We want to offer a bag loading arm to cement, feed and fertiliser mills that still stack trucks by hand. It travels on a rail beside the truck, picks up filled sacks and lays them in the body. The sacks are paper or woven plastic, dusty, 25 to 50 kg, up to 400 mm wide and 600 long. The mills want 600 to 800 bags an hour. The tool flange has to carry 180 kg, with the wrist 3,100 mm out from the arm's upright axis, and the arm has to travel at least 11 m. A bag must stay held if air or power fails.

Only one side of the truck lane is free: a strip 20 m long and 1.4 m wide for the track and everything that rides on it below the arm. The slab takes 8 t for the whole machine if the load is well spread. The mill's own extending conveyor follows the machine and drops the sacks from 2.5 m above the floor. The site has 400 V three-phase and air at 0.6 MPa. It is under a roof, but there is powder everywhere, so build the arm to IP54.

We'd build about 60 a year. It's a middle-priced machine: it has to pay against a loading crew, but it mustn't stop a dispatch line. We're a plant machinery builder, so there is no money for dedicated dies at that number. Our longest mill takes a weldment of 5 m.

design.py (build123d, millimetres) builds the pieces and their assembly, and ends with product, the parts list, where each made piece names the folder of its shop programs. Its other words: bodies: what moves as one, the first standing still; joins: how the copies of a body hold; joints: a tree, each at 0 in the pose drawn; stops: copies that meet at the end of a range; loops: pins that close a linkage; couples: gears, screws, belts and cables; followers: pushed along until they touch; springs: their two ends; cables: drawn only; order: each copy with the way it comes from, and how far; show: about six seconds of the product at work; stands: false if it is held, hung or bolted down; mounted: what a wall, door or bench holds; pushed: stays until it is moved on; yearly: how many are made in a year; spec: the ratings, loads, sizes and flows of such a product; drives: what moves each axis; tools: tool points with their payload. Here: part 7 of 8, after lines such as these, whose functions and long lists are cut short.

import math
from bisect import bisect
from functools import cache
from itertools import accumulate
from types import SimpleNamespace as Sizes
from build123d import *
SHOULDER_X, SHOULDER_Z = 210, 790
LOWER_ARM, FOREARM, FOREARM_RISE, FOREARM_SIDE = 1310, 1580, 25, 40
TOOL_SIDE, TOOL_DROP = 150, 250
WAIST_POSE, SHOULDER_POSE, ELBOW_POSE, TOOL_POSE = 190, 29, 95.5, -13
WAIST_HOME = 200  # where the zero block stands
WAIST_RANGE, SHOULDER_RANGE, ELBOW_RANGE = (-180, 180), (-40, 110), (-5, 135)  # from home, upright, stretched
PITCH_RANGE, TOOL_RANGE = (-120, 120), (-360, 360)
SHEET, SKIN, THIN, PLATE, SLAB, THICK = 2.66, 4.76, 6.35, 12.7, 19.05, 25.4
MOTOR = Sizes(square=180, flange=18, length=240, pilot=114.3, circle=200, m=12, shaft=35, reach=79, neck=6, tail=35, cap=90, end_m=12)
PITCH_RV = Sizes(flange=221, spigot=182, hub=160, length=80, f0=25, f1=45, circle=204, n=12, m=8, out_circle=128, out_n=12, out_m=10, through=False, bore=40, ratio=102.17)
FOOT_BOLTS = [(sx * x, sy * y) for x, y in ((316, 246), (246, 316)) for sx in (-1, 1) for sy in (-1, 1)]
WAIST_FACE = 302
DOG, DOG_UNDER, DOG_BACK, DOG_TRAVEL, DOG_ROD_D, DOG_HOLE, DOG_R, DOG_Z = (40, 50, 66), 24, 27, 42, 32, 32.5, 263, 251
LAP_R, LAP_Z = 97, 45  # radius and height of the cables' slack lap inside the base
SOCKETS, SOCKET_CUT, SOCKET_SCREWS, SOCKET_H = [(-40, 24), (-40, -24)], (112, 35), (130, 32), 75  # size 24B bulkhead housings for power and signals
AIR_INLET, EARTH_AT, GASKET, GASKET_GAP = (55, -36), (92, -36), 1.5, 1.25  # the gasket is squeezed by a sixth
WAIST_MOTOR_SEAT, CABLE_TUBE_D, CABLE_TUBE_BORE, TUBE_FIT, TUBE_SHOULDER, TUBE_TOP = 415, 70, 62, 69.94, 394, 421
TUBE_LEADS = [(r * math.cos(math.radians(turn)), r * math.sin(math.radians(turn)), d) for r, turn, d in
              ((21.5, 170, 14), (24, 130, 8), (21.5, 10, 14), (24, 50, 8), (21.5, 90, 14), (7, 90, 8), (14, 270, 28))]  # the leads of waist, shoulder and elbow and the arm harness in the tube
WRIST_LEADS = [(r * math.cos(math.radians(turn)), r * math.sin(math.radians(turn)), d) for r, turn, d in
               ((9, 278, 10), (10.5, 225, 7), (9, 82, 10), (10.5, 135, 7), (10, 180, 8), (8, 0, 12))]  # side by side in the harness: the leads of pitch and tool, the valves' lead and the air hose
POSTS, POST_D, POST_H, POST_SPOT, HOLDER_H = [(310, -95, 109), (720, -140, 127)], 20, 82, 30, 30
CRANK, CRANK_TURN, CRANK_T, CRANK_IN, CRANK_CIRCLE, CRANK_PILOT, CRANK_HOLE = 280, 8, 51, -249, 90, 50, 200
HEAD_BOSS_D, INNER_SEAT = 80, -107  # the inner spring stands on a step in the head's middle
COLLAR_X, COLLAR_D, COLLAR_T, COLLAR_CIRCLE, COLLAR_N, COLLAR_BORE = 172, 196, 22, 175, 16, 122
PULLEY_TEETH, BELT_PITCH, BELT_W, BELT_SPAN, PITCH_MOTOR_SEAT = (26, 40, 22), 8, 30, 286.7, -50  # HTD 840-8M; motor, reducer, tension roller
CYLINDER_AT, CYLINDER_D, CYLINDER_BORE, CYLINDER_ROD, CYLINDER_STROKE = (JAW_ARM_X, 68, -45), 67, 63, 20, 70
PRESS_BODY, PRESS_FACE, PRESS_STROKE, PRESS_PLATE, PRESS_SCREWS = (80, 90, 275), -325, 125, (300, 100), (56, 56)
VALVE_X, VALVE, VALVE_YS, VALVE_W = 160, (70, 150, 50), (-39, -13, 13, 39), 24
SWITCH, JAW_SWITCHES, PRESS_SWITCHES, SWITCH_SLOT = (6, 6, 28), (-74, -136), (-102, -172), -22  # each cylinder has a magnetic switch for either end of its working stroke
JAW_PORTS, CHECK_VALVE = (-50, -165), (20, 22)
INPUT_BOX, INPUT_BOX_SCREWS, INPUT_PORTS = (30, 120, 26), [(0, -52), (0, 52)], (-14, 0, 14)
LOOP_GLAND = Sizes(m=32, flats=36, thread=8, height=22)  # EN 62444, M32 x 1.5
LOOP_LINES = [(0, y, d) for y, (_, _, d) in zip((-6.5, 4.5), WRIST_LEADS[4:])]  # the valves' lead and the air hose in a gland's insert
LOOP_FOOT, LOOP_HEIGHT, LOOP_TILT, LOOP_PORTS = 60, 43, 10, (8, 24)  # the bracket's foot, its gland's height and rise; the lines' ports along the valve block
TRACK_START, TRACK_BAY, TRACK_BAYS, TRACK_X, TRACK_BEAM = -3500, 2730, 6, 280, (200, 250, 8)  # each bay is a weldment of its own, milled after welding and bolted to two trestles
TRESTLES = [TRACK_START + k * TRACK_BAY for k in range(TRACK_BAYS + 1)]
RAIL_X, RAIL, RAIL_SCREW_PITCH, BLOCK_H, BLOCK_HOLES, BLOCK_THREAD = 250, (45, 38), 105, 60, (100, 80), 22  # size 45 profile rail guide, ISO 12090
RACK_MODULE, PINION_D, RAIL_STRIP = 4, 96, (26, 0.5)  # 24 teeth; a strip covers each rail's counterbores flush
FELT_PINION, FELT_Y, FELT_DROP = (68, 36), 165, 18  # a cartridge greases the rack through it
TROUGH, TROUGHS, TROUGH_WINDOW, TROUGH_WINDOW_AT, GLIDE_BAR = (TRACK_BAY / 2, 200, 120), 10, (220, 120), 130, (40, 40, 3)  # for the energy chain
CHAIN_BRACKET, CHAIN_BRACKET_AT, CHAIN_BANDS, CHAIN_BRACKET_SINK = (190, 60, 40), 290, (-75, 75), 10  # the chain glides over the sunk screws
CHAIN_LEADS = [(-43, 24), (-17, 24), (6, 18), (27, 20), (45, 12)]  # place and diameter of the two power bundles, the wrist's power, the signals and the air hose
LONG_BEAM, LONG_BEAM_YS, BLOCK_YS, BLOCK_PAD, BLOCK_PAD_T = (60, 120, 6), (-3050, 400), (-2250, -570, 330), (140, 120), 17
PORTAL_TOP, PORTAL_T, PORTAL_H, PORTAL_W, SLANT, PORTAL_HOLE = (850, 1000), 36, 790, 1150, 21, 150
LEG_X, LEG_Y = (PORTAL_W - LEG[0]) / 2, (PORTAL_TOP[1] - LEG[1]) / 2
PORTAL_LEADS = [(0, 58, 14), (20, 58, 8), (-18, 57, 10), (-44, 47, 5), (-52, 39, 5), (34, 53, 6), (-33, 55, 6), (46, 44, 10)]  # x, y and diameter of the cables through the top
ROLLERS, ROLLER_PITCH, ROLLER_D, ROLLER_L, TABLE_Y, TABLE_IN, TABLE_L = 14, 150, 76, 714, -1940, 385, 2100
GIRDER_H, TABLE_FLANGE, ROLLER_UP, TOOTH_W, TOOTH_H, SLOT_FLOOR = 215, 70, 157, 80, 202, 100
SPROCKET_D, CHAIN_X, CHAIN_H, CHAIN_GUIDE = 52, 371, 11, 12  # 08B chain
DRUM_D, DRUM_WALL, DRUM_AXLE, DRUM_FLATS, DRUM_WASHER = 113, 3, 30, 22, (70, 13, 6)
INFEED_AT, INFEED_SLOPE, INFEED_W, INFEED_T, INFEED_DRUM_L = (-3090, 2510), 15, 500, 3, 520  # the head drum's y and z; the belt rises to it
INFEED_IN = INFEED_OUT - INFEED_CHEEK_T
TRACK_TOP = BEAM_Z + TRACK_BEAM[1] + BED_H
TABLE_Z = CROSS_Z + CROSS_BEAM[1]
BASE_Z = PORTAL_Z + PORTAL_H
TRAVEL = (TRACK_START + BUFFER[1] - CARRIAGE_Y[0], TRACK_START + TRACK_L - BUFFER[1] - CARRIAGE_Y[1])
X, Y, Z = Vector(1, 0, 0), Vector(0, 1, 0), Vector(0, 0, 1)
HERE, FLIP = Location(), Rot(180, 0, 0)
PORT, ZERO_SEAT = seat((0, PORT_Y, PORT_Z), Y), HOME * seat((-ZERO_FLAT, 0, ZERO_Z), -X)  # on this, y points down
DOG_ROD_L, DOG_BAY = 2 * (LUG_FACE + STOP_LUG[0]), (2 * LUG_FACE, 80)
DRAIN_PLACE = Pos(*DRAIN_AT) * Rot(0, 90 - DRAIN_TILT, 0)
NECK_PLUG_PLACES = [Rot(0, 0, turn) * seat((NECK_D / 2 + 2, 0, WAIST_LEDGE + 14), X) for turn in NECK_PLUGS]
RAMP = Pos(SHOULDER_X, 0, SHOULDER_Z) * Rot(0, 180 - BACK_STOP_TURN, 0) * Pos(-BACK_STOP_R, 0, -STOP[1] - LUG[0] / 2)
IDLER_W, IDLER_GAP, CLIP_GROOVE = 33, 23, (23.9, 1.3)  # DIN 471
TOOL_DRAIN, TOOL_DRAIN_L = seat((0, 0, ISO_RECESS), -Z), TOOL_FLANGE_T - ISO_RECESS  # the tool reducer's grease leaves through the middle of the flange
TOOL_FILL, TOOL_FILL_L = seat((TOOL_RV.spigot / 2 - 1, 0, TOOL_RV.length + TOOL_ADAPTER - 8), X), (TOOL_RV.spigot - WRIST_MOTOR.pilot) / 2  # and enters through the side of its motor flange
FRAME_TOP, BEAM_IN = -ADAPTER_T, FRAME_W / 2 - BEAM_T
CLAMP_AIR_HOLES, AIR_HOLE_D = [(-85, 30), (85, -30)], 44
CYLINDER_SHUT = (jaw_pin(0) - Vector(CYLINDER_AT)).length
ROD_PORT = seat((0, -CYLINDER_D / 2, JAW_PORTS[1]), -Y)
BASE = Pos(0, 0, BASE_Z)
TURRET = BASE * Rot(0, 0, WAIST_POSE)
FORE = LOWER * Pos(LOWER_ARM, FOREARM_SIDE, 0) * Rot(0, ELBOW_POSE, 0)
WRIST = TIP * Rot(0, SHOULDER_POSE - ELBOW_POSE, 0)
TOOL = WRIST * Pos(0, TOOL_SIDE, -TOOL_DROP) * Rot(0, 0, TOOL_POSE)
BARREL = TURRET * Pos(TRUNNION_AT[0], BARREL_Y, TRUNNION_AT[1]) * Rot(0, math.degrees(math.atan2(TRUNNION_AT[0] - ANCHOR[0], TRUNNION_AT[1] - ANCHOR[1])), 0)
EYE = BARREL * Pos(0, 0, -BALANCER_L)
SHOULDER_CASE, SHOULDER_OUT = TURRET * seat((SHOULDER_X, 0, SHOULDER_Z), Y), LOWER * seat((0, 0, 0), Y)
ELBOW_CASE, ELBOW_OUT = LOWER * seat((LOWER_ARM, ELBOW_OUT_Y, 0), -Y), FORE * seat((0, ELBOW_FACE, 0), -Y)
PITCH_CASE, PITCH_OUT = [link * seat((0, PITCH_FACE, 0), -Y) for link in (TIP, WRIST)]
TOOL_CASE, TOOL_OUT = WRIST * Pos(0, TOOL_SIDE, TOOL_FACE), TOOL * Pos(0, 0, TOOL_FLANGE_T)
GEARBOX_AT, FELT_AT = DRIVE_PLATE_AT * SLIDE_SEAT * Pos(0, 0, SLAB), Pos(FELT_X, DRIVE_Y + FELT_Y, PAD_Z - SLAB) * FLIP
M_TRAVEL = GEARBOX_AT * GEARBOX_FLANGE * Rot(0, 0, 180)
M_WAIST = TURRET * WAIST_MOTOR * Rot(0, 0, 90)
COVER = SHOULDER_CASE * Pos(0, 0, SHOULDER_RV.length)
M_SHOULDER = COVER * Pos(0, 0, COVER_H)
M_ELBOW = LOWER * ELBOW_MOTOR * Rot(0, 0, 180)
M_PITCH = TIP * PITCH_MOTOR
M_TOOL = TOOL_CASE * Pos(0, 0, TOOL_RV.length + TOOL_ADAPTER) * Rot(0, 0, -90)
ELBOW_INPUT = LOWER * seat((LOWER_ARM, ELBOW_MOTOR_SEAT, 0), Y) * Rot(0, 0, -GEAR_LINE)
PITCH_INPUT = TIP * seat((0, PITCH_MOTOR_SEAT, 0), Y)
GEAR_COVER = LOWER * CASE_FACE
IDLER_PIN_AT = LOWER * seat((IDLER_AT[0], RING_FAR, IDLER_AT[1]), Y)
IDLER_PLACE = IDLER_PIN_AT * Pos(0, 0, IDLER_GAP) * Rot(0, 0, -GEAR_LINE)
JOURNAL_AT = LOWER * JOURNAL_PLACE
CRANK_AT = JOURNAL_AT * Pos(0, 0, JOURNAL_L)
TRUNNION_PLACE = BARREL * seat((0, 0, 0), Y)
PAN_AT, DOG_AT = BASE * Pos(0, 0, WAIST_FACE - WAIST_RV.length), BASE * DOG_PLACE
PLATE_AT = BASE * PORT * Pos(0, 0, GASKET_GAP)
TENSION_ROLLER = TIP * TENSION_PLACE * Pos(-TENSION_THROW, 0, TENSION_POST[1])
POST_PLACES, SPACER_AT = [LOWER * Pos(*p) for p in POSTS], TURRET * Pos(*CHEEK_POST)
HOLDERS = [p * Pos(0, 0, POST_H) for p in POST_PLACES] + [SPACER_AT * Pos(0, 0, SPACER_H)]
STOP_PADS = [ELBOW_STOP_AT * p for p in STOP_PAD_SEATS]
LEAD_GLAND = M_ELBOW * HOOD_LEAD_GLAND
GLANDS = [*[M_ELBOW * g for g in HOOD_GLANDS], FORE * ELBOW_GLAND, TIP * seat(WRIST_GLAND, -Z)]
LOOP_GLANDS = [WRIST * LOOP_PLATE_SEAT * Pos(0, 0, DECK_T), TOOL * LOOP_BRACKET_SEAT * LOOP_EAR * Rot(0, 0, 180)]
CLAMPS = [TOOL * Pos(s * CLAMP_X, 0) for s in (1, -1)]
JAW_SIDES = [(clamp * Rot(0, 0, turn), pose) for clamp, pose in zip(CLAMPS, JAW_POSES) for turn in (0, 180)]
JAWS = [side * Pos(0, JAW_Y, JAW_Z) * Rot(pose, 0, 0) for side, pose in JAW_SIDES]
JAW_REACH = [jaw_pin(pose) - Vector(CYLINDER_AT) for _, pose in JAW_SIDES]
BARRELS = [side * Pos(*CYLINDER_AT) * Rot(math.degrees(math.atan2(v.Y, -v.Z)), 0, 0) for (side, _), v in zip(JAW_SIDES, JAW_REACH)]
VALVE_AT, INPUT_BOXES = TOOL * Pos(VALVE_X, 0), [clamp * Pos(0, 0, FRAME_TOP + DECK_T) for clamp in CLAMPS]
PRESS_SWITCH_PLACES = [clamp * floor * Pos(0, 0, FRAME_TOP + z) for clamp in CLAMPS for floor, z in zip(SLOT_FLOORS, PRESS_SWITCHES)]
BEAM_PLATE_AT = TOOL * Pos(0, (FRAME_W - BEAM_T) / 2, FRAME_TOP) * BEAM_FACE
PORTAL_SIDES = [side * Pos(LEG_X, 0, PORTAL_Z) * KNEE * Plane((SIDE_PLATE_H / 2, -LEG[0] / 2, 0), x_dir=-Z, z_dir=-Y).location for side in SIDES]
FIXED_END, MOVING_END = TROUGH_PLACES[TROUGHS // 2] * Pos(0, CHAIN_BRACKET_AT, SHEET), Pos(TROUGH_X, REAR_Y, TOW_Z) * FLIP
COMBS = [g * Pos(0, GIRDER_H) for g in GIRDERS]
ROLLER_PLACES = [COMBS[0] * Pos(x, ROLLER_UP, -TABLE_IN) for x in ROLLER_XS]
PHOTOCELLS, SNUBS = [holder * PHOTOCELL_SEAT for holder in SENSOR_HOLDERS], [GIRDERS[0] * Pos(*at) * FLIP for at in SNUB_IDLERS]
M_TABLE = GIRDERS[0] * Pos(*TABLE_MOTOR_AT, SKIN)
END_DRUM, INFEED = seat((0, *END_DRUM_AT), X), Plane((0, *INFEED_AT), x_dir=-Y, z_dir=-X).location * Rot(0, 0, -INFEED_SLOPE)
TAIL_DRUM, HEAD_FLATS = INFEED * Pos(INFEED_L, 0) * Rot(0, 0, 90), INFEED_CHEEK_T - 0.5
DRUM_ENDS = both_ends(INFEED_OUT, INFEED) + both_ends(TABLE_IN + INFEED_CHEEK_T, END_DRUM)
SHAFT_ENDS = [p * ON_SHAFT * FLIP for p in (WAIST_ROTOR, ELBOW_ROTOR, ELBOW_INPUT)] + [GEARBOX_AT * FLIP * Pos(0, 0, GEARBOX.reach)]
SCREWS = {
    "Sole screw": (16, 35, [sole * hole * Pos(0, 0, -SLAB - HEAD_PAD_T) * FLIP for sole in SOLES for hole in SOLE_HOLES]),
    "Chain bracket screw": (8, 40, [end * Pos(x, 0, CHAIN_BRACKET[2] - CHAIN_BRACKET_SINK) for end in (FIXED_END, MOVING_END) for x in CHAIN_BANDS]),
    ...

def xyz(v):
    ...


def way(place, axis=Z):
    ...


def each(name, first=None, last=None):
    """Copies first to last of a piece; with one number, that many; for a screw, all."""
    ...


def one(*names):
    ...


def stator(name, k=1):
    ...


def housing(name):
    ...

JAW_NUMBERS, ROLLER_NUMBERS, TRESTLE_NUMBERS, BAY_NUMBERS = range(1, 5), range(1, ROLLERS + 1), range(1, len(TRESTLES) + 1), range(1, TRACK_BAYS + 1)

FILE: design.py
# All welds are MAG fillet welds; on the jaws, TIG.
WELDS = [
    *[pair for k in TRESTLE_NUMBERS for c in (2 * k - 1, 2 * k) for pair in (("Column", c, "Column foot", k), ("Column", c, "Column tie", k), ("Column", c, "Head beam", k), ("Head pad", c, "Head beam", k))],
    *[(name, n, "Track beam", beam) for k in BAY_NUMBERS for beam in (2 * k - 1, 2 * k) for name, n in (("Sole plate", 2 * k - 1), ("Sole plate", 2 * k), ("Rail bed", beam), ("Deck sheet", k))],
    *[("Rack bed", k, "Track beam", 2 * k + 1) for k in BAY_NUMBERS[:-1]],
    *[("Trough hanger", k, *other) for k in range(1, 2 * TROUGHS + 1) for other in (("Track beam", (k + 3) // 4 * 2 + 1), ("Chain trough", (k + 1) // 2))],
    *[("Glide bar", k, "Chain trough", (k + 1) // 2) for k in range(1, TROUGHS + 1)],
    *[("End plate", k, "Track beam", 2 * bay - side) for k, bay in ((1, 1), (2, TRACK_BAYS)) for side in (0, 1)],
    *[(*beam, "Long beam", side) for beam in (("Cross beam", 1), ("Cross beam", 2), ("Cross beam", 3), ("Rear beam", 1)) for side in (1, 2)],
    *[pair for k in (1, 2) for pair in (("Beam cap", k, "Long beam", k), ("Beam cap", k + 2, "Rear beam", 1), ("Rear post", k, "Rear beam", 1), ("Leg seat", k + 1, "Rear post", k), ("Leg seat", 3 * k - 2, "Cross beam", 3))],
    ("Tow arm", 1, "Rear beam", 1), ("Tow plate", 1, "Tow arm", 1),
    *[pair for k in (1, 2) for pair in (("Drum bracket", k, "Cross beam", 3), ("Infeed stand", k, "Long beam", 3 - k), ("Infeed stand", k, "Cross beam", 1), ("Infeed stand", k, "Infeed tie", 1), ("Infeed tie", 1, "Table girder", k),
                                        ("Infeed cheek", k, "Infeed stand", k), ("Infeed bed", 1, "Infeed cheek", k), ("Push lug", k + 1, "Infeed cheek", k))],
    *[("Guide post", k, other, (k + 1) // 2) for k in range(1, 5) for other in ("Infeed cheek", "Bag guide")],
    *[("Block pad", k, "Long beam", (k + 2) // 3) for k in range(1, 7)],
    ("Drive plate", 1, "Long beam", 1), ("Push lug", 1, "Drive plate", 1),
    *[("Table girder", side, "Cross beam", k) for side in (1, 2) for k in (1, 2)],
    *[pair for k, end in enumerate((1, 2, 2, 1), 1) for pair in (("Leg foot", k, "Portal leg", k), ("Portal leg", k, "Portal slant", k), ("Portal slant", k, "Portal header", end),
                                                                 ("Portal slant", k, "Portal rail", (k + 1) // 2), ("Portal slant", k, "Portal side", (k + 1) // 2), ("Portal slant", k, "Portal top", 1))],
    *[("Portal header", k, "Portal top", 1) for k in (1, 2)],
    ("Trunnion ring", 1, "Barrel", 1), ("Barrel", 1, "Barrel head", 1),
    *[("Jaw arm", k, "Jaw shaft", (k + 1) // 2) for k in range(1, 9)],
    *[("Comb bar", 2 * k - bar, "Jaw arm", 2 * k - arm) for k in JAW_NUMBERS for bar in (0, 1) for arm in (0, 1)],
    *[("Finger", 4 * k - finger, "Comb bar", 2 * k - bar) for k in JAW_NUMBERS for bar in (0, 1) for finger in range(4)],
]
PRESSED = [("Cable tube", 1, "Turret", 1), ("Tube seal", 1, "Waist gear", 1), ("Journal bearing inner", 1, "Journal", 1), ("Journal bearing outer", 1, "Turret", 1), ("Trunnion bearing outer", 1, "Crank", 1),
           ("Trunnion bearing inner", 1, "Trunnion ring", 1), ("Elbow lip seal", 1, "Elbow reducer case", 1), ("Round pin", 1, "Portal top", 1), ("Flattened pin", 1, "Portal top", 1),
           *[pair for k in (1, 2) for pair in (("Stop pad", k, "Elbow stop", 1), ("Stop dowel", k, "Elbow reducer case", 1))],
           *[("Conduit gland", k, wall, 1) for k, wall in enumerate(("Motor hood", "Motor hood", "Elbow housing", "Forearm"), 1)], ("Lead gland", 1, "Motor hood", 1),
           *[("Dowel", k, part, 1) for k, part in ((7, "Elbow housing"), (8, "Base"), (9, "Base"))], ("Tube seal", 2, "Waist pan", 1), ("Mouth bush", 1, "Cable tube", 1),
           ("Tube grommet", 1, "Cable tube", 1), *[("Dowel", k, "Journal", 1) for k in range(3, 7)],
           ("Rod bush", 1, "Barrel head", 1), ("Eye bush", 1, "Rod eye", 1), ("Elbow cap", 1, "Elbow housing", 1), ("Dowel", 1, "Lower arm", 1), ("Dowel", 2, "Tool flange", 1),
           *[("Idler bearing outer", k, "Idler gear", 1) for k in (1, 2)], *[(plug, 1, "Lower arm", 1) for plug in ("Large window plug", "Small window plug")],
           *[("Jaw bush", k, "Clamp post", k) for k in range(1, 9)], ("Portal grommet", 1, "Portal top", 1), *[("Hose grommet", k, "Clamp plate", (k + 1) // 2) for k in range(1, 5)],
           *[(f"{beam} plug", k + end * count, beam, k) for beam, count in (("Head beam", len(TRESTLES)), ("Cross beam", 3), ("Rear beam", 1)) for end in (0, 1) for k in range(1, count + 1)],
           *[("Glide bar plug", k, "Glide bar", bar) for k, bar in enumerate((1, 2, TROUGHS - 1, TROUGHS), 1)],
           *[("Comb plug", 4 * k - 2 * end - bar, "Comb bar", 2 * k - bar) for k in JAW_NUMBERS for end in (0, 1) for bar in (0, 1)]]
GLUED = [("Skirt seal", k, "Portal top", 1) for k in range(1, 5)] + [("Crush tube", k, "Base", 1) for k in (1, 2)]  # a dab keeps each tube at its lug
GLUED += [("Rail strip", k, "Guide rail", k) for k in (1, 2)] + [("Deck belting", 1, "Deck sheet", k) for k in BAY_NUMBERS]
GLUED += [("Diamond pin", 1, "Lower arm", 1), ("Diamond pin", 2, "Elbow housing", 1)]

CLAMPED = [("Jaw switch", 2 * k - end, "Jaw cylinder", k) for k in JAW_NUMBERS for end in (0, 1)]


def joint(name, on, moves, place, axis=Z, span=None, kind="hinge"):
    return {"name": name, "type": kind, "on": on, "moves": moves, "at": xyz(place), "axis": way(place, axis), **({"range": [round(v, 2) for v in span]} if span else {})}


def about(span, pose):
    return [v - pose for v in span]


JAW_STROKES = [v.length - CYLINDER_SHUT for v in JAW_REACH]
JOINTS = [
    joint("travel", "track", "carriage", Pos(RAIL_X, 0, TRACK_TOP + BLOCK_H), Y, TRAVEL, "slide"),
    joint("waist", "carriage", "turret", BASE * Pos(0, 0, WAIST_FACE), Z, about(WAIST_RANGE, WAIST_POSE - WAIST_HOME)),
    joint("shoulder", "turret", "lower arm", SHOULDER_CASE, Z, about(SHOULDER_RANGE, 90 - SHOULDER_POSE)),
    joint("elbow", "lower arm", "forearm", ELBOW_CASE, -Z, about(ELBOW_RANGE, ELBOW_POSE)),
    joint("pitch", "forearm", "wrist", PITCH_CASE, -Z, about(PITCH_RANGE, SHOULDER_POSE - ELBOW_POSE + 90)),
    joint("tool turn", "wrist", "gripper", TOOL_CASE, Z, about(TOOL_RANGE, TOOL_POSE)),
    joint("stop dog", "carriage", "stop dog", DOG_AT, X, (-DOG_TRAVEL, DOG_TRAVEL), "slide"),
    joint("travel pinion", "carriage", "travel pinion", GEARBOX_AT),
    joint("travel rotor", "carriage", "travel rotor", M_TRAVEL),
    joint("felt pinion", "carriage", "felt pinion", FELT_AT * Pos(0, 0, FELT_DROP + FELT_PINION[1] / 2), -Z),
    joint("waist gear", "turret", "waist gear", BASE * Pos(0, 0, WAIST_FACE)),
    joint("waist rotor", "turret", "waist rotor", M_WAIST),
    joint("shoulder rotor", "turret", "shoulder rotor", M_SHOULDER),
    joint("barrel", "lower arm", "barrel", CRANK_AT * Pos(-CRANK, 0, CRANK_T / 2)),
    joint("balancer", "barrel", "balancer rod", BARREL * Pos(0, 0, INNER_SEAT), -Z, None, "slide"),
    joint("elbow input", "lower arm", "elbow input", ELBOW_INPUT),
    joint("elbow idler", "lower arm", "elbow idler", IDLER_PLACE * Pos(0, 0, IDLER_W / 2)),
    joint("elbow rotor", "lower arm", "elbow rotor", M_ELBOW),
    joint("pitch input", "forearm", "pitch input", PITCH_INPUT),
    joint("pitch rotor", "forearm", "pitch rotor", M_PITCH),
    joint("tension wheel", "forearm", "tension wheel", TENSION_ROLLER * Pos(0, 0, BELT_W / 2)),
    joint("tool rotor", "wrist", "tool rotor", M_TOOL),
    joint("table", "carriage", "table shaft", M_TABLE),
    joint("infeed", "carriage", "head drum", INFEED),
    joint("tail drum", "carriage", "tail drum", TAIL_DRUM),
    joint("end drum", "carriage", "end drum", END_DRUM),
    *[joint(f"snub {k}", "carriage", f"snub {k}", place * Pos(0, 0, TABLE_IN - CHAIN_X), -Z) for k, place in enumerate(SNUBS, 1)],
    *[joint(f"roller {k}", "carriage", f"roller {k}", place) for k, place in enumerate(ROLLER_PLACES, 1)],
    *[j for k, jaw, barrel, stroke in zip(JAW_NUMBERS, JAWS, BARRELS, JAW_STROKES) for j in (
        joint(f"jaw {k}", "gripper", f"jaw {k}", jaw, X), joint(f"jaw cylinder {k}", "gripper", f"jaw cylinder {k}", barrel, X),
        joint(f"jaw stroke {k}", f"jaw cylinder {k}", f"jaw rod {k}", barrel * Pos(0, 0, -180), -Z, about((0, CYLINDER_STROKE), stroke), "slide"))],
    *[joint(f"press {k}", "gripper", f"press {k}", clamp * Pos(0, 0, -250), -Z, (0, PRESS_STROKE), "slide") for k, clamp in enumerate(CLAMPS, 1)],
]
SPANS = {j["name"]: j.get("range") for j in JOINTS}


def couple(follows, drive, ratio, between, **more):
    return {"follows": follows, "drive": drive, **({"ratio": ratio} if ratio else {}), "between": between, **more}


def reducer(follows, drive, name, r):
    return couple(follows, drive, r.ratio, one(f"{name} reducer input", f"{name} reducer output"), unit=True)


def drive(name, fixed, moving, rated, peak, speed, brake=True):
    return {"joint": name, "by": [fixed, moving], "rated": rated, "peak": peak, "speed": speed, "brake": brake}


def put(names, place=HERE, travel=300, axis=Z, **more):
    return {"put": [names] if isinstance(names, str) else names, "from": way(place, axis), "travel": travel, **more}


def screw_in(name, first=None, last=None, travel=None):
    names = each(name, first, last)
    _, length, places = SCREWS[name]
    return put(names, places[int(names[0].rpartition("-")[2]) - 1], travel or length + 25)


def group(name, first, *steps):
    return {"group": name, "steps": [{"put": [first] if isinstance(first, str) else first}, *steps]}


def whole_motor(name, k=1):
    return stator(name, k) + [f"{name} rotor-{k}"]


def whole_reducer(name, with_input=True):
    return housing(name) + one(f"{name} reducer output") + one(f"{name} reducer input") * with_input


def shaft_end_steps(k):
    return put(f"Shaft end washer-{k}", SHAFT_ENDS[k - 1], 40), screw_in("Shaft end screw", k, k)


def plug_steps(name, count, place=HERE, before=0):
    return [put(each(name, before + end * count + 1, before + (end + 1) * count), place, 40, X * (1 - 2 * end)) for end in (0, 1)]


def jaw_steps(k):
    jaw, (side, _), a, b = JAWS[k - 1], JAW_SIDES[k - 1], 2 * k - 1, 2 * k
    return [
        *[group(f"post {n}", f"Clamp post-{n}", put(f"Jaw bush-{n}", side, 50, X * s)) for n, s in ((a, -1), (b, 1))],
        group(f"cylinder {k}", [f"Cylinder bracket-{k}", f"Jaw cylinder-{k}", f"Jaw cylinder rod-{k}"], *[put(switch, BARRELS[k - 1], 320, -Z) for switch in each("Jaw switch", a, b)],
              put(f"Check valve-{k}", BARRELS[k - 1] * ROD_PORT, 20)),
        group(f"jaw {k}", f"Jaw shaft-{k}", put(f"Jaw arm-{a}", jaw, 100, X), put(f"Jaw arm-{b}", jaw, 100, -X), put(each("Comb bar", a, b), jaw, 500, X),
              put(each("Finger", 4 * k - 3, 4 * k), jaw, 200, -Z), *plug_steps("Comb plug", 2, jaw, 4 * k - 4), put(f"@post {a}", jaw, 60, X), put(f"@post {b}", jaw, 60, -X)),
    ]


def rail_steps():
    """The blocks are pushed two pitches along for the screws that they cover."""
    places = dict(zip(each("Rail screw"), SCREWS["Rail screw"][2]))
    covered = [copy for copy, place in places.items() if any(abs(place.position.Y - y) < RAIL_SCREW_PITCH for y in BLOCK_YS)]
    return [put([copy for copy in places if copy not in covered], travel=65), put(covered, travel=65, aside={guide: [0, 2 * RAIL_SCREW_PITCH, 0] for guide in each("Guide block", 6)})]


def bay_group(k):
    """A bay of the track is welded, milled and painted by itself; the first has neither rack nor trough."""
    pair = 2 * k - 1, 2 * k
    bars = [f"Glide bar-{n}" for n in range(4 * k - 7, 4 * k - 3) if 0 < n <= TROUGHS]
    drive_side = [put(f"Rack bed-{k - 1}"), put(each("Trough hanger", 4 * k - 7, 4 * k - 4), axis=-Z), put(each("Chain trough", 2 * k - 3, 2 * k - 2), axis=X)] * (k > 1) + [put(bars)] * bool(bars)
    end = [put("End plate-1", axis=-Y)] * (k == 1) + [put("End plate-2", axis=Y)] * (k == TRACK_BAYS)
    return group(f"bay {k}", each("Track beam", *pair), put(each("Sole plate", *pair), axis=-Z), put([*each("Rail bed", *pair), f"Deck sheet-{k}"]), *drive_side, *end)


# The trestles are levelled on jack screws, with the bays lined up by their shoulders, and then grouted. Rails and rack are clamped against those shoulders; their joints lie in the middle of bays.
# The faces that close a grease or oil room, at reducers, motors and covers, get liquid flange sealant, and so do the feet of the base.
ORDER = [
    {"put": each("Column foot", len(TRESTLES))},
    put(each("Column", 2 * len(TRESTLES))), put(each("Column tie", len(TRESTLES)), axis=Y), put(each("Head beam", len(TRESTLES))), put(each("Head pad", 2 * len(TRESTLES))),
    *plug_steps("Head beam plug", len(TRESTLES)), *[step for k in BAY_NUMBERS for step in (bay_group(k), put(f"@bay {k}", travel=900))], screw_in("Sole screw"),
    put(each("Glide bar plug", 2), travel=30, axis=-Y), put(each("Glide bar plug", 3, 4), travel=30, axis=Y), put("Chain bracket-1"), screw_in("Chain bracket screw", 1, 2), put(each("Chain bracket nut", 2), travel=30, axis=-Z),
    put("Deck belting-1", travel=100), put(["Guide rail-1", *each("Guide block", 3)]), put(["Guide rail-2", *each("Guide block", 4, 6)]), *rail_steps(), {"put": each("Rail strip", 2), "in_place": "threaded"},  # drawn through under the blocks
    put("Rack-1"), screw_in("Rack screw"),
    put(each("Earth stud", 2, 3), travel=40, axis=-Y), put(each("Track buffer", 2), travel=40, axis=Y), put(each("Track buffer", 3, 4), travel=40, axis=-Y),
    group("infeed", "Infeed bed-1", *[put(part, INFEED, 60, Z * s) for k, s in ((1, 1), (2, -1)) for part in (f"Infeed cheek-{k}", [*each("Guide post", 2 * k - 1, 2 * k), f"Push lug-{k + 1}"])],
          put(each("Bag guide", 2), INFEED, 200, Y)),
    group("carriage", each("Long beam", 2), put(each("Cross beam", 3)), put("Rear beam-1", travel=40, axis=Y), put(each("Block pad", 6) + one("Drive plate", "Tow arm"), axis=-Z), put("Tow plate-1", travel=40, axis=-Z),
          put(each("Rear post", 2)), put(each("Leg seat", 4) + each("Table girder", 2) + each("Drum bracket", 2)), put("Infeed tie-1", axis=-Y), put(each("Infeed stand", 2), axis=-Y), put("@infeed", INFEED, 300, Y),
          put(each("Beam cap", 2), travel=40, axis=-Y), put(each("Beam cap", 3, 4), travel=40, axis=Y), *plug_steps("Cross beam plug", 3), *plug_steps("Rear beam plug", 1),
          put("Push lug-1", travel=30, axis=X), put(one("Felt pinion axle", "Felt pinion"), FELT_AT, 30),
          put("Chain bracket-2", travel=60, axis=-Z), screw_in("Chain bracket screw", 3, 4)),
    group("gearbox", one("Gearbox case", "Gearbox output", "Gearbox input"), put("Gearbox slide-1", travel=120, axis=-Z), screw_in("Gearbox screw"), put("Rack pinion-1", travel=60, axis=-Z), *shaft_end_steps(4)),
    group("push screw", "Push screw-1", put("Push nut-1", travel=70, axis=-X)),
    put("@carriage", travel=600), screw_in("Block screw"), {"put": ["@gearbox"], "path": [[0, 0, 160], [350, 0, 0]]}, put(each("Slide washer", 4), travel=30), screw_in("Slide screw"), put("@push screw", travel=70, axis=X), put("Lubricator-1", travel=30),
    put(whole_motor("Motor"), M_TRAVEL, 120), screw_in("Motor screw", 1, 4),
    group("portal", each("Leg foot", 4), put(each("Portal leg", 4)), put(each("Portal slant", 4)), put("Portal header-1", axis=-Y), put("Portal header-2", axis=Y),
          *[put(f"Portal rail-{k}", side) for k, side in enumerate(PORTAL_SIDES, 1)], put("Portal top-1"), *[put(f"Portal side-{k}", side) for k, side in enumerate(PORTAL_SIDES, 1)]),
    put("@portal", travel=500), screw_in("Leg screw"), put("Portal grommet-1", travel=60), put("Header washer-1", travel=30, axis=-Y), screw_in("Header screw"),
    *[put(f"{part}-{k}", side, 80, way_in) for k, side in enumerate(PORTAL_SIDES, 1) for part, way_in in (("Stop button", Z), ("Stop button nut", -Z))],
    put(each("Roller side", 2)), screw_in("Table screw"), put(each("Table nut", 10), travel=40, axis=-Z), put(one("Table motor", "Table motor shaft"), M_TABLE, 120), screw_in("Table motor screw"),
    put(each("Snub hub", 2) + each("Snub sprocket", 2), SNUBS[0], 40), screw_in("Snub screw"), put(each("Sensor rail", 2), COMBS[1], 90), screw_in("Sensor rail screw"),
    *[group(f"photocell {k}", f"Sensor holder-{k}", put(f"Photocell-{k}", place, 50), put(f"Photocell nut-{k}", place, 30, -Z)) for k, place in enumerate(PHOTOCELLS, 1)],
    put(["@photocell 1", "@photocell 2"], COMBS[1], 60), screw_in("Sensor holder screw"), put("Side cover-1", COMBS[1], 90), screw_in("Side cover screw"),
    *[put([f"Roller axle-{k}", f"Roller-{k}"]) for k in ROLLER_NUMBERS], {"put": ["Roller chain-1"], "in_place": "threaded"},
    group("chain guard", "Chain guide-1", put(each("Chain cap", ROLLERS), travel=100), screw_in("Guide screw")),
    put("@chain guard", travel=100), screw_in("Axle screw", 1, ROLLERS), screw_in("Axle screw", ROLLERS + 1, 2 * ROLLERS),
    put(one("End drum axle", "End drum")), put(one("Drum motor axle", "Drum motor shell"), INFEED, 150, Y), put(one("Tail drum axle", "Tail drum"), INFEED, 150, X),
    *[put(f"Drum washer-{k}", DRUM_ENDS[k - 1], 30) for k in (1, 2)], *[screw_in("Drum screw", k, k) for k in range(1, 5)], {"put": ["Infeed belt-1"], "in_place": "threaded"},
    *[step for k in (1, 2) for step in (group(f"take-up {k}", f"Take-up screw-{k}", put(f"Push nut-{k + 1}", INFEED, 80, X)), put(f"@take-up {k}", INFEED, 70, -X))],

    group("cable tube", "Cable tube-1", put("Tube grommet-1", travel=30)),
    group("turret", "Turret-1", put(each("Fill plug", 2), travel=30), put(each("Shoulder stop", 2), travel=60), put(each("Shoulder stop", 3, 4), TURRET * RAMP, 60),
          screw_in("Waist stop screw"), put("Name plate-1", TURRET, 60, X), screw_in("Name plate screw")),
    group("pan", "Waist pan-1", put(["Tube seal-2", "Drain elbow-1"], travel=30, axis=-Z)),
    # The greased cable tube goes in from below once the turret is bolted down, so that its lead-ins open both seals squarely.
    group("waist", "Base-1", put(whole_reducer("Waist")), screw_in("Waist case screw"), put("Waist gear-1"), screw_in("Waist gear screw"), put("Tube seal-1"), put("@turret"), screw_in("Waist output screw"),
          put("@cable tube", axis=-Z), put("@pan", travel=200, axis=-Z), screw_in("Pan screw"), put("Mouth bush-1", travel=40, axis=-Z), put("Drain union-1", DRAIN_PLACE, 50), put("Drain plug-1", DRAIN_PLACE, 30)),
    put(one("Round pin", "Flattened pin") + each("Skirt seal", 4) + each("Base stud", 8), travel=40),
    put("@waist"), *[{"put": [f"Base {part}-{k}"], "path": [[0, 0, 80], [x, y, 0]]} for k, (x, y) in enumerate(FOOT_BOLTS, 1) for part in ("washer", "nut")],
    put(each("Dowel", 8, 9), ZERO_SEAT, 30), put("Zero block-1", ZERO_SEAT, 60), screw_in("Zero block screw", travel=80),
    put(["Stop dog-1", *each("Crush tube", 2)], DOG_AT, 80, Y), put("Dog rod-1", DOG_AT, DOG_ROD_L + 20, X), screw_in("Dog screw"),
    *[put(f"Neck plug-{k}", place, 60) for k, place in enumerate(NECK_PLUG_PLACES, 1)],
    group("connectors", "Connector plate-1", put(one("Socket", "Signal socket", "Air coupling", "Earth stud"), PLATE_AT, 60), screw_in("Socket screw", travel=90), put("Earth washer-1", PLATE_AT, 30, -Z),
          put(one("Air coupling nut", "Earth nut"), PLATE_AT, 30, -Z), put(each("Board standoff", 4), PLATE_AT, 30, -Z), put("Battery board-1", PLATE_AT, 30, -Z), screw_in("Board screw")),
    put("Connector gasket-1", PLATE_AT, 30), put("@connectors", PLATE_AT, 80), screw_in("Connector plate screw"),
    group("waist motor", whole_motor("Motor", 2), put("Waist pinion-1", travel=100, axis=-Z), *shaft_end_steps(1)),
    put("@waist motor", travel=650), screw_in("Motor screw", 5, 8),

    # The far bearing centres the arm; the reducer follows within the play of its seats, and is tightened last.
    group("journal", "Journal-1", put(one("Journal bearing inner", "Journal bearing outer"), JOURNAL_AT, 80, -Z), put(each("Dowel", 3, 4), JOURNAL_AT, 30, -Z), put(each("Dowel", 5, 6), JOURNAL_AT, 30)),
    group("crank", "Crank-1", put(one("Trunnion bearing inner", "Trunnion bearing outer"), CRANK_AT, 70, -Z), put("Bearing retainer-1", CRANK_AT, 20, -Z), screw_in("Retainer screw")),
    put("Lower arm-1", travel=500), put("@journal", JOURNAL_AT, 120),
    put(whole_reducer("Shoulder", False), SHOULDER_CASE), screw_in("Shoulder output screw"), screw_in("Shoulder case screw"),
    put("Shoulder lid-1", COVER, 60), screw_in("Shoulder lid screw"), put(each("Grease plug", 2), COVER, 30), put("Shoulder cover-1", COVER, 150),
    group("shoulder motor", whole_motor("Shoulder motor"), put("Shoulder reducer input-1", COVER, 100, -Z), screw_in("Shoulder input screw", travel=160)),
    put("@shoulder motor", COVER, 230), screw_in("Shoulder motor screw"), put("Anchor stud-1", CRANK_AT, 60),
    # A press holds the springs down while the piston is screwed on.
    group("balancer rod", "Rod eye-1", put("Eye bush-1", EYE, 50, Y), put("Rod stud-1", EYE, 50), put("Balancer rod-1", EYE, 60)),
    group("balancer", "Barrel-1", put("Trunnion ring-1", BARREL, 210, -Z), put("Barrel head-1", BARREL, 60, -Z), put("Rod bush-1", BARREL, 80, -Z), put(one("Outer sleeve", "Inner sleeve"), BARREL, 750),
          put(one("Outer spring", "Middle spring", "Inner spring"), BARREL, 750), put("Middle sleeve-1", BARREL, 480), put("@balancer rod", BARREL, 600, -Z), put("Piston-1", BARREL, 200), screw_in("Piston screw", travel=190),
          put("Barrel cap-1", BARREL, 40), *[screw_in("Barrel cap screw", k, k) for k in (1, 2, 3)], put("Barrel breather-1", BARREL, 40),
          put("@crank", TRUNNION_PLACE, 70), put("Trunnion plate-1", TRUNNION_PLACE, 20), screw_in("Trunnion screw")),
    put("@balancer", CRANK_AT, 150), screw_in("Crank screw"), put("Anchor washer-1", CRANK_AT, 40), screw_in("Anchor screw"),

    group("elbow stop", "Elbow stop-1", *[put(f"Stop pad-{k}", place, 20) for k, place in enumerate(STOP_PADS, 1)]),
    group("elbow housing", "Elbow housing-1", put(each("Floor plug", 4), ELBOW_INPUT, 40, -Z)),
    put(whole_reducer("Elbow"), ELBOW_INPUT, 200), screw_in("Elbow case screw"), put("Elbow guard-1", ELBOW_INPUT, 60), put(each("Guard screw", 3), ELBOW_INPUT, 50),
    put(each("Stop dowel", 2), ELBOW_INPUT, 40), put("@elbow stop", ELBOW_INPUT, 60), screw_in("Elbow stop screw"),
    put("@elbow housing", ELBOW_INPUT, 60), screw_in("Elbow output screw"),
    put(whole_motor("Elbow motor"), M_ELBOW, 150), screw_in("Motor screw", 9, 12), put(each("Elbow gear", 2), GEAR_COVER, 130), *shaft_end_steps(2), *shaft_end_steps(3), put(one("Dowel", "Diamond pin"), GEAR_COVER, 40),
    group("idler", "Idler gear-1", *[put([f"Idler bearing inner-{k}", f"Idler bearing outer-{k}"], IDLER_PLACE, 50, side) for k, side in ((1, -Z), (2, Z))]),
    group("gear cover", "Gear cover-1", put("Idler pin-1", IDLER_PIN_AT, 40), put("Idler pin washer-1", GEAR_COVER, 30), screw_in("Idler pin screw"), put("@idler", IDLER_PIN_AT, 60),
          put("Idler circlip-1", IDLER_PIN_AT, 30), put(each("Oil plug", 3), GEAR_COVER, 30)),
    group("hood", "Motor hood-1", put(each("Harness saddle", 2), M_ELBOW, 220, -Z), screw_in("Saddle screw")),
    put("@gear cover", GEAR_COVER, 100), screw_in("Gear cover screw"), put("@hood", M_ELBOW), screw_in("Hood screw"), put("Elbow cap-1", ELBOW_INPUT, 40), put("Cap plug-1", ELBOW_INPUT, 30),
    put(one("Large window plug", "Small window plug"), ELBOW_INPUT, 50),
    *[put(f"{part}-{k}", place, 40) for k, place in enumerate(POST_PLACES, 1) for part in ("Post stud", "Conduit post", "Conduit holder")], put("Holder spacer-1", travel=40), put("Conduit holder-3", travel=40),

    put(["Dowel-7", "Diamond pin-2"], FORE, 30, X), put("Forearm-1", FORE, 50, X), put(each("Collar washer", COLLAR_N), FORE, 30, X), screw_in("Collar screw"),
    *[put(f"Conduit gland-{k}", place, 20) for k, place in enumerate(GLANDS, 1)], put("Lead gland-1", LEAD_GLAND, 20),
    put(each("Web plug", 4), M_PITCH, 30), put(whole_reducer("Pitch") + one("Pitch input seal"), M_PITCH, 150), screw_in("Wrist case screw", 1, 12),
    put("Tool housing-1", M_PITCH, 60), put(each("Pitch output washer", PITCH_RV.out_n), M_PITCH, 50), screw_in("Pitch output screw"), put(whole_reducer("Tool", False), TOOL, 150, -Z), screw_in("Wrist case screw", 13, 24),
    group("tool motor", whole_motor("Tool motor"), put("Tool reducer input-1", TOOL, 80, -Z), screw_in("Tool input screw", travel=80)),
    {"put": ["@tool motor"], "path": [[0, 0, 110], xyz(Vector(way(WRIST, X)) * 250)]}, screw_in("Wrist motor screw", 5, 8, travel=300), put("Tool flange-1", TOOL, 40, -Z), screw_in("Tool flange screw"), put("Dowel-2", TOOL, 40, -Z),
    put("Tool plug-1", TOOL_CASE * TOOL_FILL, 30), put("Tool plug-2", TOOL * TOOL_DRAIN, 30),
    put(whole_motor("Wrist motor"), M_PITCH, 200), screw_in("Wrist motor screw", 1, 4),
    put(one("Motor pulley", "Reducer pulley"), M_PITCH, 100, -Z), put(each("Pulley washer", 2), M_PITCH, 40, -Z), screw_in("Pulley screw"),
    {"put": ["Pitch belt-1"], "in_place": "wound"},  # it is slipped over the pulleys while slack
    put("Tension post-1", M_PITCH, 110, -Z), put(one("Tension hub", "Tension wheel"), M_PITCH, 80, -Z), screw_in("Tension screw"),
    put("Belt cover-1", M_PITCH, 40, -Z), screw_in("Belt cover screw"),
    put("Loop plate-1", LOOP_GLANDS[0], 30), screw_in("Loop screw", 1, 2), put("Loop gland-1", LOOP_GLANDS[0], 30),

    *[step for k in JAW_NUMBERS for step in jaw_steps(k)],
    group("gripper", each("Frame beam", 2), put(each("Frame tie", 6), TOOL, 100), screw_in("End tie screw", 1, 4), screw_in("End tie screw", 5, 8),
          put(["Adapter plate-1", *each("Clamp plate", 2)], TOOL, 40), screw_in("Adapter screw"), screw_in("Clamp plate screw"),
          put(one("Valve block", "Centring ring") + each("Hose grommet", 4), TOOL, 40), screw_in("Valve screw"), put(one("Pressure switch", "Dump valve"), TOOL, 60),
          put("Loop bracket-1", TOOL, 30), screw_in("Loop screw", 3, 4), put("Loop gland-2", LOOP_GLANDS[1], 30),
          put("Beam plate-1", BEAM_PLATE_AT, 20), screw_in("Beam plate screw"),
          *[step for k in (1, 2) for step in (put([f"Press cylinder-{k}", f"Press cylinder rod-{k}", *each("Press switch", 2 * k - 1, 2 * k)], TOOL, 120, -Z), screw_in("Press cylinder screw", 4 * k - 3, 4 * k))],
          put(each("Input box", 2), TOOL, 40), screw_in("Input box screw"),
          *[step for k, (side, _) in zip(JAW_NUMBERS, JAW_SIDES) for step in (
              put(f"@jaw {k}", side, 400, Y), screw_in("Post screw", 4 * k - 3, 4 * k), put(f"@cylinder {k}", side, 60, -Y),
              screw_in("Bracket screw", 2 * k - 1, 2 * k), put(f"Clevis screw-{k}", side, 40, -X))],
          put(each("Press plate", 2), TOOL, 20, -Z), put(each("Press plate screw", 8), TOOL, 40, -Z)),
    put("@gripper", TOOL, 60, -Z), screw_in("Gripper screw"),
]


def reach(x, y, z, heading):
    """Joint values that hold the tool flange level at x, y from the waist's axis and z over the floor, with the gripper along heading."""
    side, link, rise = FOREARM_SIDE + TOOL_SIDE, math.hypot(FOREARM, FOREARM_RISE), math.degrees(math.atan2(FOREARM_RISE, FOREARM))
    out = math.sqrt(x * x + y * y - side * side)
    waist = math.degrees(math.atan2(y, x) - math.atan2(side, out)) % 360
    r, h = out - SHOULDER_X, z + TOOL_DROP - BASE_Z - SHOULDER_Z
    bend = math.acos((r * r + h * h - LOWER_ARM**2 - link**2) / (2 * LOWER_ARM * link))
    shoulder = SHOULDER_POSE - math.degrees(math.atan2(h, r) + math.atan2(link * math.sin(bend), LOWER_ARM + link * math.cos(bend)))
    elbow = math.degrees(bend) + rise - ELBOW_POSE
    return {"waist": waist - WAIST_POSE, "shoulder": shoulder, "elbow": elbow, "pitch": -shoulder - elbow, "tool turn": heading - waist - TOOL_POSE}


def step(seconds, place, travel, jaws, press, table):
    """jaws: how far each pair of cylinders is out."""
    strokes = {f"jaw stroke {k}": jaws[(k - 1) // 2] - JAW_STROKES[k - 1] for k in JAW_NUMBERS}
    feeds = {"travel pinion": travel * 360 / (math.pi * PINION_D), "table": -table, "infeed": table * ROLLER_D / (DRUM_D + 2 * INFEED_T)}
    return {"move": {name: round(v, 2) for name, v in {**reach(*place), **strokes, **feeds, "press 1": press, "press 2": press}.items()}, "seconds": seconds}


# The belt brings two bags up onto the table. They are taken off the rollers, with the fingers in the gaps, and laid in the truck one step further along.
PICK_Z, OPEN, SHUT = TABLE_Z + GIRDER_H + ROLLER_UP + ROLLER_D / 2 + 513, (62, 62), (0, 0)
PICK, OVER_TABLE = [(0, TABLE_Y, PICK_Z + lift, 270) for lift in (0, 350)]
OVER_TRUCK, LAY = (-1900, -600, PICK_Z + 450, 180), (-1900, -600, 2450, 180)
SHOW = [
    step(0.8, OVER_TRUCK, 0, OPEN, 0, 500), step(2.0, OVER_TABLE, 0, OPEN, 0, 1200), step(0.5, PICK, 0, OPEN, 0, 1200), step(0.4, PICK, 0, SHUT, 70, 1200), step(0.5, OVER_TABLE, 0, SHUT, 70, 1200),
    step(2.0, OVER_TRUCK, 900, SHUT, 70, 1900), step(0.9, LAY, 900, SHUT, 70, 2400), step(0.4, LAY, 900, OPEN, 0, 2400),
]


def cable(d, *points, finish="black rubber"):
    """Each point: the body that holds it, a place, a point and a heading there."""
    return {"d": d, "finish": finish, "through": [[on, xyz(place * Pos(point)), way(place, Vector(heading).normalized())] for on, place, point, heading in points]}


def run(on, place, *points):
    return [(on, place, point, heading) for point, heading in points]


def s_bend(before, after):
    """Two runs on one body that head the same way, joined by two equal arcs."""
    (on, place, point, heading), (_, next_place, next_point, _) = before[-1], after[0]
    start, end, ahead = (place * Pos(point)).position, (next_place * Pos(next_point)).position, Vector(way(place, heading))
    chord = (end - start).normalized()
    return [*before, (on, HERE, (start + end) / 2, chord * 2 * chord.dot(ahead) - ahead), *after]


def socket(on, place, m, k, lead_in=45):
    """The end of a lead in a motor's power (0) or encoder (1) socket."""
    x, z = (k - 0.5) * 0.24 * m.square, m.length - m.tail - 26
    return run(on, place, ((x, m.square / 2 + 22 + lead_in, z), -Y), ((x, m.square / 2 + 22, z), -Y))

def plug(k, along):
    """The start of a lead in the power (0) or signal (1) socket of the base."""
    return run("carriage", PLATE_AT * Pos(*SOCKETS[k]), ((along, 0, SKIN - 22), -Z))


def energy_chain(x):
    """A lane of the energy chain, from bracket to bracket: round its bend, down onto the glide bars, and up to the carriage."""
    lane, half = FIXED_END * Pos(x, 0, CHAIN_BRACKET[2] / 2), CHAIN_BRACKET[1] / 2
    end = lane.inverse() * MOVING_END * Pos(x, -half, CHAIN_BRACKET[2] / 2)
    y, r = end.position.Y, end.position.Z / 2
    return (run("track", lane, ((0, half, 0), Y), ((0, 300, 0), Y), ((0, 300 + r, r), Z), ((0, 300, 2 * r), -Y), ((0, -1400, GLIDE_BAR[1]), -Y))
            + run("carriage", lane, ((0, y + 1600, GLIDE_BAR[1]), -Y), ((0, y, 2 * r), -Y)))


def trailing(n, end, height):
    """Lead n of the chain: in at the trough's window, and from the carriage's bracket up along the portal's rear leg to a place on the connector plate."""
    (x, d), behind = CHAIN_LEADS[n], 26 * n
    return cable(d, *run("track", FIXED_END * Pos(x, 0, CHAIN_BRACKET[2] / 2), ((0, -150, -120), Z), ((0, -CHAIN_BRACKET[1] / 2, 0), Y)), *energy_chain(x),
                 *run("carriage", MOVING_END * Pos(x, 0, CHAIN_BRACKET[2] / 2) * FLIP, ((0, -CHAIN_BRACKET[1] / 2, 0), -Y), ((0, -130, 100), Z), ((-55, -130, 560), Z), ((-55, -130, 840), Z), ((-150, -100, 1070), (-0.5, 0.3, 1)), ((-230, 30, 1190), (-0.3, 1, 0.3))),
                 *run("carriage", BASE, ((130 + x, 600 + behind / 2, -60), (-0.7, 0, 1))), *run("carriage", PLATE_AT * Pos(*end), ((0, 0, SKIN + height + 10), -Z), ((0, 0, SKIN + height), -Z)))


def waist_lap(x, y):
    """Three quarters of a lap on the base's floor, which draws in or opens out as the waist turns; x, y: the lead's place in the tube."""
    z, r = LAP_Z - x, LAP_R + y
    return run("carriage", BASE, ((LAP_R + r, 20, z), -Y), ((0, -LAP_R - r, z), -X), ((-LAP_R, -LAP_R - r, z), -X), ((-LAP_R - r, -LAP_R, z), Y), ((-LAP_R, y, z), X))


def up_the_waist(n, k, along):
    """Lead n of the cable tube, from socket k; only the plug at the tube's top grips it."""
    x, y, d = TUBE_LEADS[n]
    at = (TURRET * Pos(x, y)).position
    return [d, *plug(k, along), *run("carriage", BASE, ((130 + 1.7 * at.Y, 200, LAP_Z + 25 + 35 * k - at.X / 2), (0.8, -1, -0.2))), *waist_lap(at.X, at.Y), *run("carriage", BASE, ((at.X, at.Y, LAP_Z + LAP_R), Z)),
            *run("turret", TURRET, ((x, y, TUBE_TOP), Z))]


def down_the_portal(n, k, along, way_out):
    """Lead n of the portal's grommet, from socket k, and off under the top toward +x (1) or -x (-1), clear of the bags' way."""
    x, y, d = PORTAL_LEADS[n]
    return [d, *plug(k, along), *run("carriage", BASE, ((x, y + 70, 50 + 25 * k), (0.1, -1, 0)), ((x, y, -PORTAL_T + 2), -Z), ((x + 70 * way_out, y + 5 * n, -110 - 9 * n), X * way_out))]


def behind_the_leg(way_out, lane):
    """On from under the portal's top, and down the back of a front leg."""
    return run("carriage", BASE * Pos(-16 * lane * way_out, 0), *[((x * way_out, y, z), (dx * way_out, dy, dz)) for (x, y, z), (dx, dy, dz) in (
        ((340, -200, -150), (0.4, -1, -0.1)), ((468, -388, -390), (0.38, 0, -1)), ((LEG_X, -388, -540), (0, 0, -1)))])


def tool_loop(k):
    """Line k through the tool housing's gland and the gripper's, and on to the valves. Between the glands it stands out in a loop of 1,200, above the jaws.
    At the tool's zero both glands lie on the same side of its axis and the loop is unwound, so that it can wind one turn round the reducer either way."""
    x, y, _ = LOOP_LINES[k]
    back, mouth = (x, y, -LOOP_GLAND.thread), (x, y, LOOP_GLAND.height)

    def free(on, place, *points):
        return [(on, place, Vector(point) + Vector(out).normalized() * y, heading) for point, heading, out in points]

    return [*run("wrist", LOOP_GLANDS[0], (back, Z), (mouth, Z)),
            *free("wrist", WRIST, ((220, -50, -50), (0.15, -1, -0.3), (0, -0.3, 1)), ((225, -315, -125), (0.05, -1, -0.3), (-0.6, -0.3, 1)), ((305, -490, -210), (1, -0.25, -0.7), (0, -1, 0.4))),
            *free("gripper", TOOL, ((480, -415, -25), (-0.45, 1, 0), (0.5, 0.2, -1))),
            *run("gripper", LOOP_GLANDS[1], (mouth, -Z), (back, -Z)),
            *run("gripper", VALVE_AT, ((35 + 8 * k, -120, 35 - 7 * k), (-1, 0.25 + 0.5 * k, -1)), ((LOOP_PORTS[k], -VALVE[1] / 2, 9), Y))]


def through_gland(on, place, sign, x=0, y=0):
    return run(on, place, *[((x, y, z), Z * sign) for z in (-7, 18)[::sign]])


def up_the_arm(off):
    """The harness from the waist tube to the last holder; with off, a lead that is tied alongside. Across the shoulder it hangs in a loop behind the far cheek, 800 long for the arm's whole swing."""
    def tied(on, place, *points):
        return [(on, place, Vector(point) + Vector(side).normalized() * off, heading) for point, heading, side in points]

    def holder(on, k, side):
        return tied(on, HOLDERS[k] * Pos(side * off / 2) * Pos(0, 0, HOLDER_H), ((-18, 0, 0), X, side), ((18, 0, 0), X, side))

    return [*tied("turret", TURRET, ((14, -95, 500), (0, -1, 0.35), X), ((4, -169, 600), (-0.2, 0, 1), (1, 0, 0.5)), ((-20, -172, 720), (-0.1, -0.15, 1), (1, 0.2, 0)),
                  ((-16, -198, 820), (0.15, -0.2, 1), (0.1, 1, 0)), ((55, -205, 975), (0.6, 0, 1), (-0.3, 1, 0.2))), *holder("turret", 2, Y),
            *tied("turret", TURRET, ((305, -250, 1025), (0, -0.6, -1), (1, 0.2, 0)), ((205, -275, 915), -X, -Y), ((110, -262, 995), (0, 0.3, 1), (0.2, -1, 0.4))),
            *tied("lower arm", TURRET, ((205, -130, 1075), (0.85, 0.6, 0.2), (0.5, -0.6, -0.7))), *holder("lower arm", 0, -Y), *holder("lower arm", 1, -Y)]


def wrist_branch(n):
    """The harness fans out under the wrist's gland."""
    x, y, d = WRIST_LEADS[n]
    return [d, *run("forearm", GLANDS[3], ((x, y, 18), Z))]


def clamp_hoses(k):
    """Two hoses from the valves to each of a clamp's three cylinders."""
    clamp, hoses = CLAMPS[k], []
    for n, (hole, jaw) in enumerate(zip(CLAMP_AIR_HOLES[::-1], (2 * k + 1, 2 * k + 2))):
        ends = [run(f"jaw cylinder {jaw}", BARRELS[jaw - 1], ((0, -CYLINDER_D / 2 - out, z), Y)) for z, out in zip(JAW_PORTS, (0, CHECK_VALVE[1]))]
        ends += [run("gripper", clamp, (((1 - 2 * n) * PRESS_BODY[0] / 2, 0, -120 - 100 * n), X * (2 * n - 1)))]
        for i, end in enumerate(ends):
            y, side, lane = VALVE_YS[n] + 7 * (i - 1), 2 * n - 1, 124 - 7 * i
            round_the_flange = [((VALVE_X - 5 - 10 * i, (VALVE_YS[-1] + VALVE_W / 2) * side, 36), Y * side), ((100 - 4 * i, (lane - 6) * side, 24), (-1, 0.3 * side, -0.3)), ((55, lane * side, 12), -X), ((-110, lane * side, 12), -X)]
            hoses.append(cable(6, *run("gripper", TOOL, *(round_the_flange if k else [((VALVE_X + VALVE[0] / 2, y, 30), X)])),
                               *run("gripper", clamp, ((hole[0] + 9 * (i - 1), hole[1], 0), -Z), ((hole[0] + 9 * (i - 1), hole[1], FRAME_TOP), -Z)), *end))
    return hoses


def switch_leads(k):
    """The switches of jaw k's cylinder, and the press cylinder's on that side, rise through the hose grommet to the clamp's input box."""
    side, top, (x, y) = JAW_SIDES[k - 1][0], SWITCH[2] / 2, CLAMP_AIR_HOLES[1]
    out, barrel = CYLINDER_D / 2 + SWITCH[0] / 2, (f"jaw cylinder {k}", BARRELS[k - 1])
    starts = [run("gripper", PRESS_SWITCH_PLACES[k - 1], ((SWITCH[0] / 2, 0, top), Z)),
              run(*barrel, ((out, 0, JAW_SWITCHES[1] + top), Z), ((out, -20, JAW_SWITCHES[1] + top + 20), -Y)),
              run(*barrel, ((out, 0, JAW_SWITCHES[0] + top), Z), ((out, -20, JAW_SWITCHES[0] + top + 20), -Y))]
    lanes = [(x - 6, y - 10), (x - 6, y + 10), (x + 6, y + 10)]
    return [cable(3, *start, *run("gripper", side, ((*lane, FRAME_TOP), Z), ((*lane, -4), Z), ((INPUT_BOX[0] / 2, port, 13), -X))) for start, lane, port in zip(starts, lanes, INPUT_PORTS)]


# The cabinet is left out, and so are the cell's fence and its stop buttons at floor level. The cabinet is fed with 3 x 400 V behind a 25 A breaker, and each rail has a fuse of its own.
#   Drive rail, 560 V DC: six servo drivers. Shoulder 7.5 kW, 26 A, 65 A peak on 6 mm2; travel, waist and elbow 5.5 kW, 21 A, 52 A peak on 4 mm2; pitch and tool 2 kW, 6 A, 18 A peak on 1.5 mm2.
#     The power socket's twelve 70 A contacts take travel, waist, shoulder and elbow, each with a power lead of its own. The signal socket's twelve of 40 A take pitch and tool, by the arm harness, the table and the infeed.
#   Earth: a core in each power lead earths that motor and the link that it is bolted to; the base and the track have studs.
#   Brake rail, 24 V 8 A: one brake output of each driver, 1.1 A, by the signal socket and a pair in that motor's power lead.
#   Encoder rail, 5 V 2 A: one serial input of each driver, by the encoder leads and the harness; the battery board, 3.6 V, keeps the counts while the cabinet is off.
#   Conveyor rail, 3 x 400 V 2.4 A: an inverter of 1.2 A and a brake output each for the table's gear motor and the infeed's drum motor, by the table lead and the infeed lead.
#   Control rail, 24 V 5 A, each by its own lead, which tell where each bag has stopped; and a bus to the gripper, by the harness and the valve lead.
#     The bus has eight valve outputs and thirteen inputs: the pressure switch, and twelve cylinder switches, each by its own lead to an input box.
#     The arm lifts only with all jaws shut, both press plates down and 0.5 MPa, and stops if one of these is lost. It comes down on the table only with the jaws open and the plates up.
#   Stop circuit, 24 V, two channels: both stop buttons in series on a safety relay, which brakes the axes and then drops the two main contactors.
#   Waist monitor, 24 V, safety-rated and separate from the controller: it reads the waist motor's encoder, and cuts that motor's torque above 70 degrees a second and past both ends of the range.
#   Air, 0.6 MPa: from the coupling through the harness and the wrist hose to the valves. A check valve on each jaw cylinder keeps it shut if power, air or a hose fails.
#     To clear a jam the dump valve is locked open, and each check valve is then released by hand.
CABLES = [
    # A gliding energy chain, R200, drawn as its two side bands, simplified; between them two power bundles, the wrist's power, the signals and the air hose.
    *[cable(CHAIN_BRACKET[2], *energy_chain(x), finish="black plastic") for x in CHAIN_BANDS],
    *[trailing(n, (SOCKETS[k][0] + along, SOCKETS[k][1]), SOCKET_H) for n, (k, along) in enumerate(((0, 25), (0, -25), (1, 25), (1, -25)))], trailing(4, AIR_INLET, 30),
    *[cable(*down_the_portal(k, k, along, 1), *behind_the_leg(1, 2 + k), *run("carriage", M_TRAVEL, ((43 * k - 22, 162, 0), Z), ((43 * k - 22, 162, 129), Z)), *socket("carriage", M_TRAVEL, MOTOR, k, 1)) for k, along in ((0, -33), (1, -10))],
    cable(*down_the_portal(2, 1, -19, 1), *behind_the_leg(1, 0), *run("carriage", Pos(LEG_X - 80, 0, TABLE_Z), ((10, -380, 170), (-0.5, 0, -1)), ((0, -480, 100), -Y), ((20, -900, 140), -Y)), *run("carriage", M_TABLE, ((130, 130, 155), -X), ((0, 82, 155), -Y))),
    cable(*down_the_portal(7, 1, 44, 1), *behind_the_leg(1, 1), *run("carriage", Pos(LEG_X - 96, 0, TABLE_Z), ((10, -380, 170), (-0.5, 0, -1)), ((0, -480, 100), -Y), ((-20, -900, 12), -Y), ((-20, -2975, 12), -Y), ((-40, -3010, 110), (-0.3, 0, 1)), ((-120, -3010, 190), (-1, 0, 0.6))),
          *run("carriage", INFEED * Pos(0, 0, -(INFEED_DRUM_L / 2 + INFEED_IN) / 2), ((0, -62, 0), Y), ((0, -DRUM_AXLE / 2, 0), Y))),
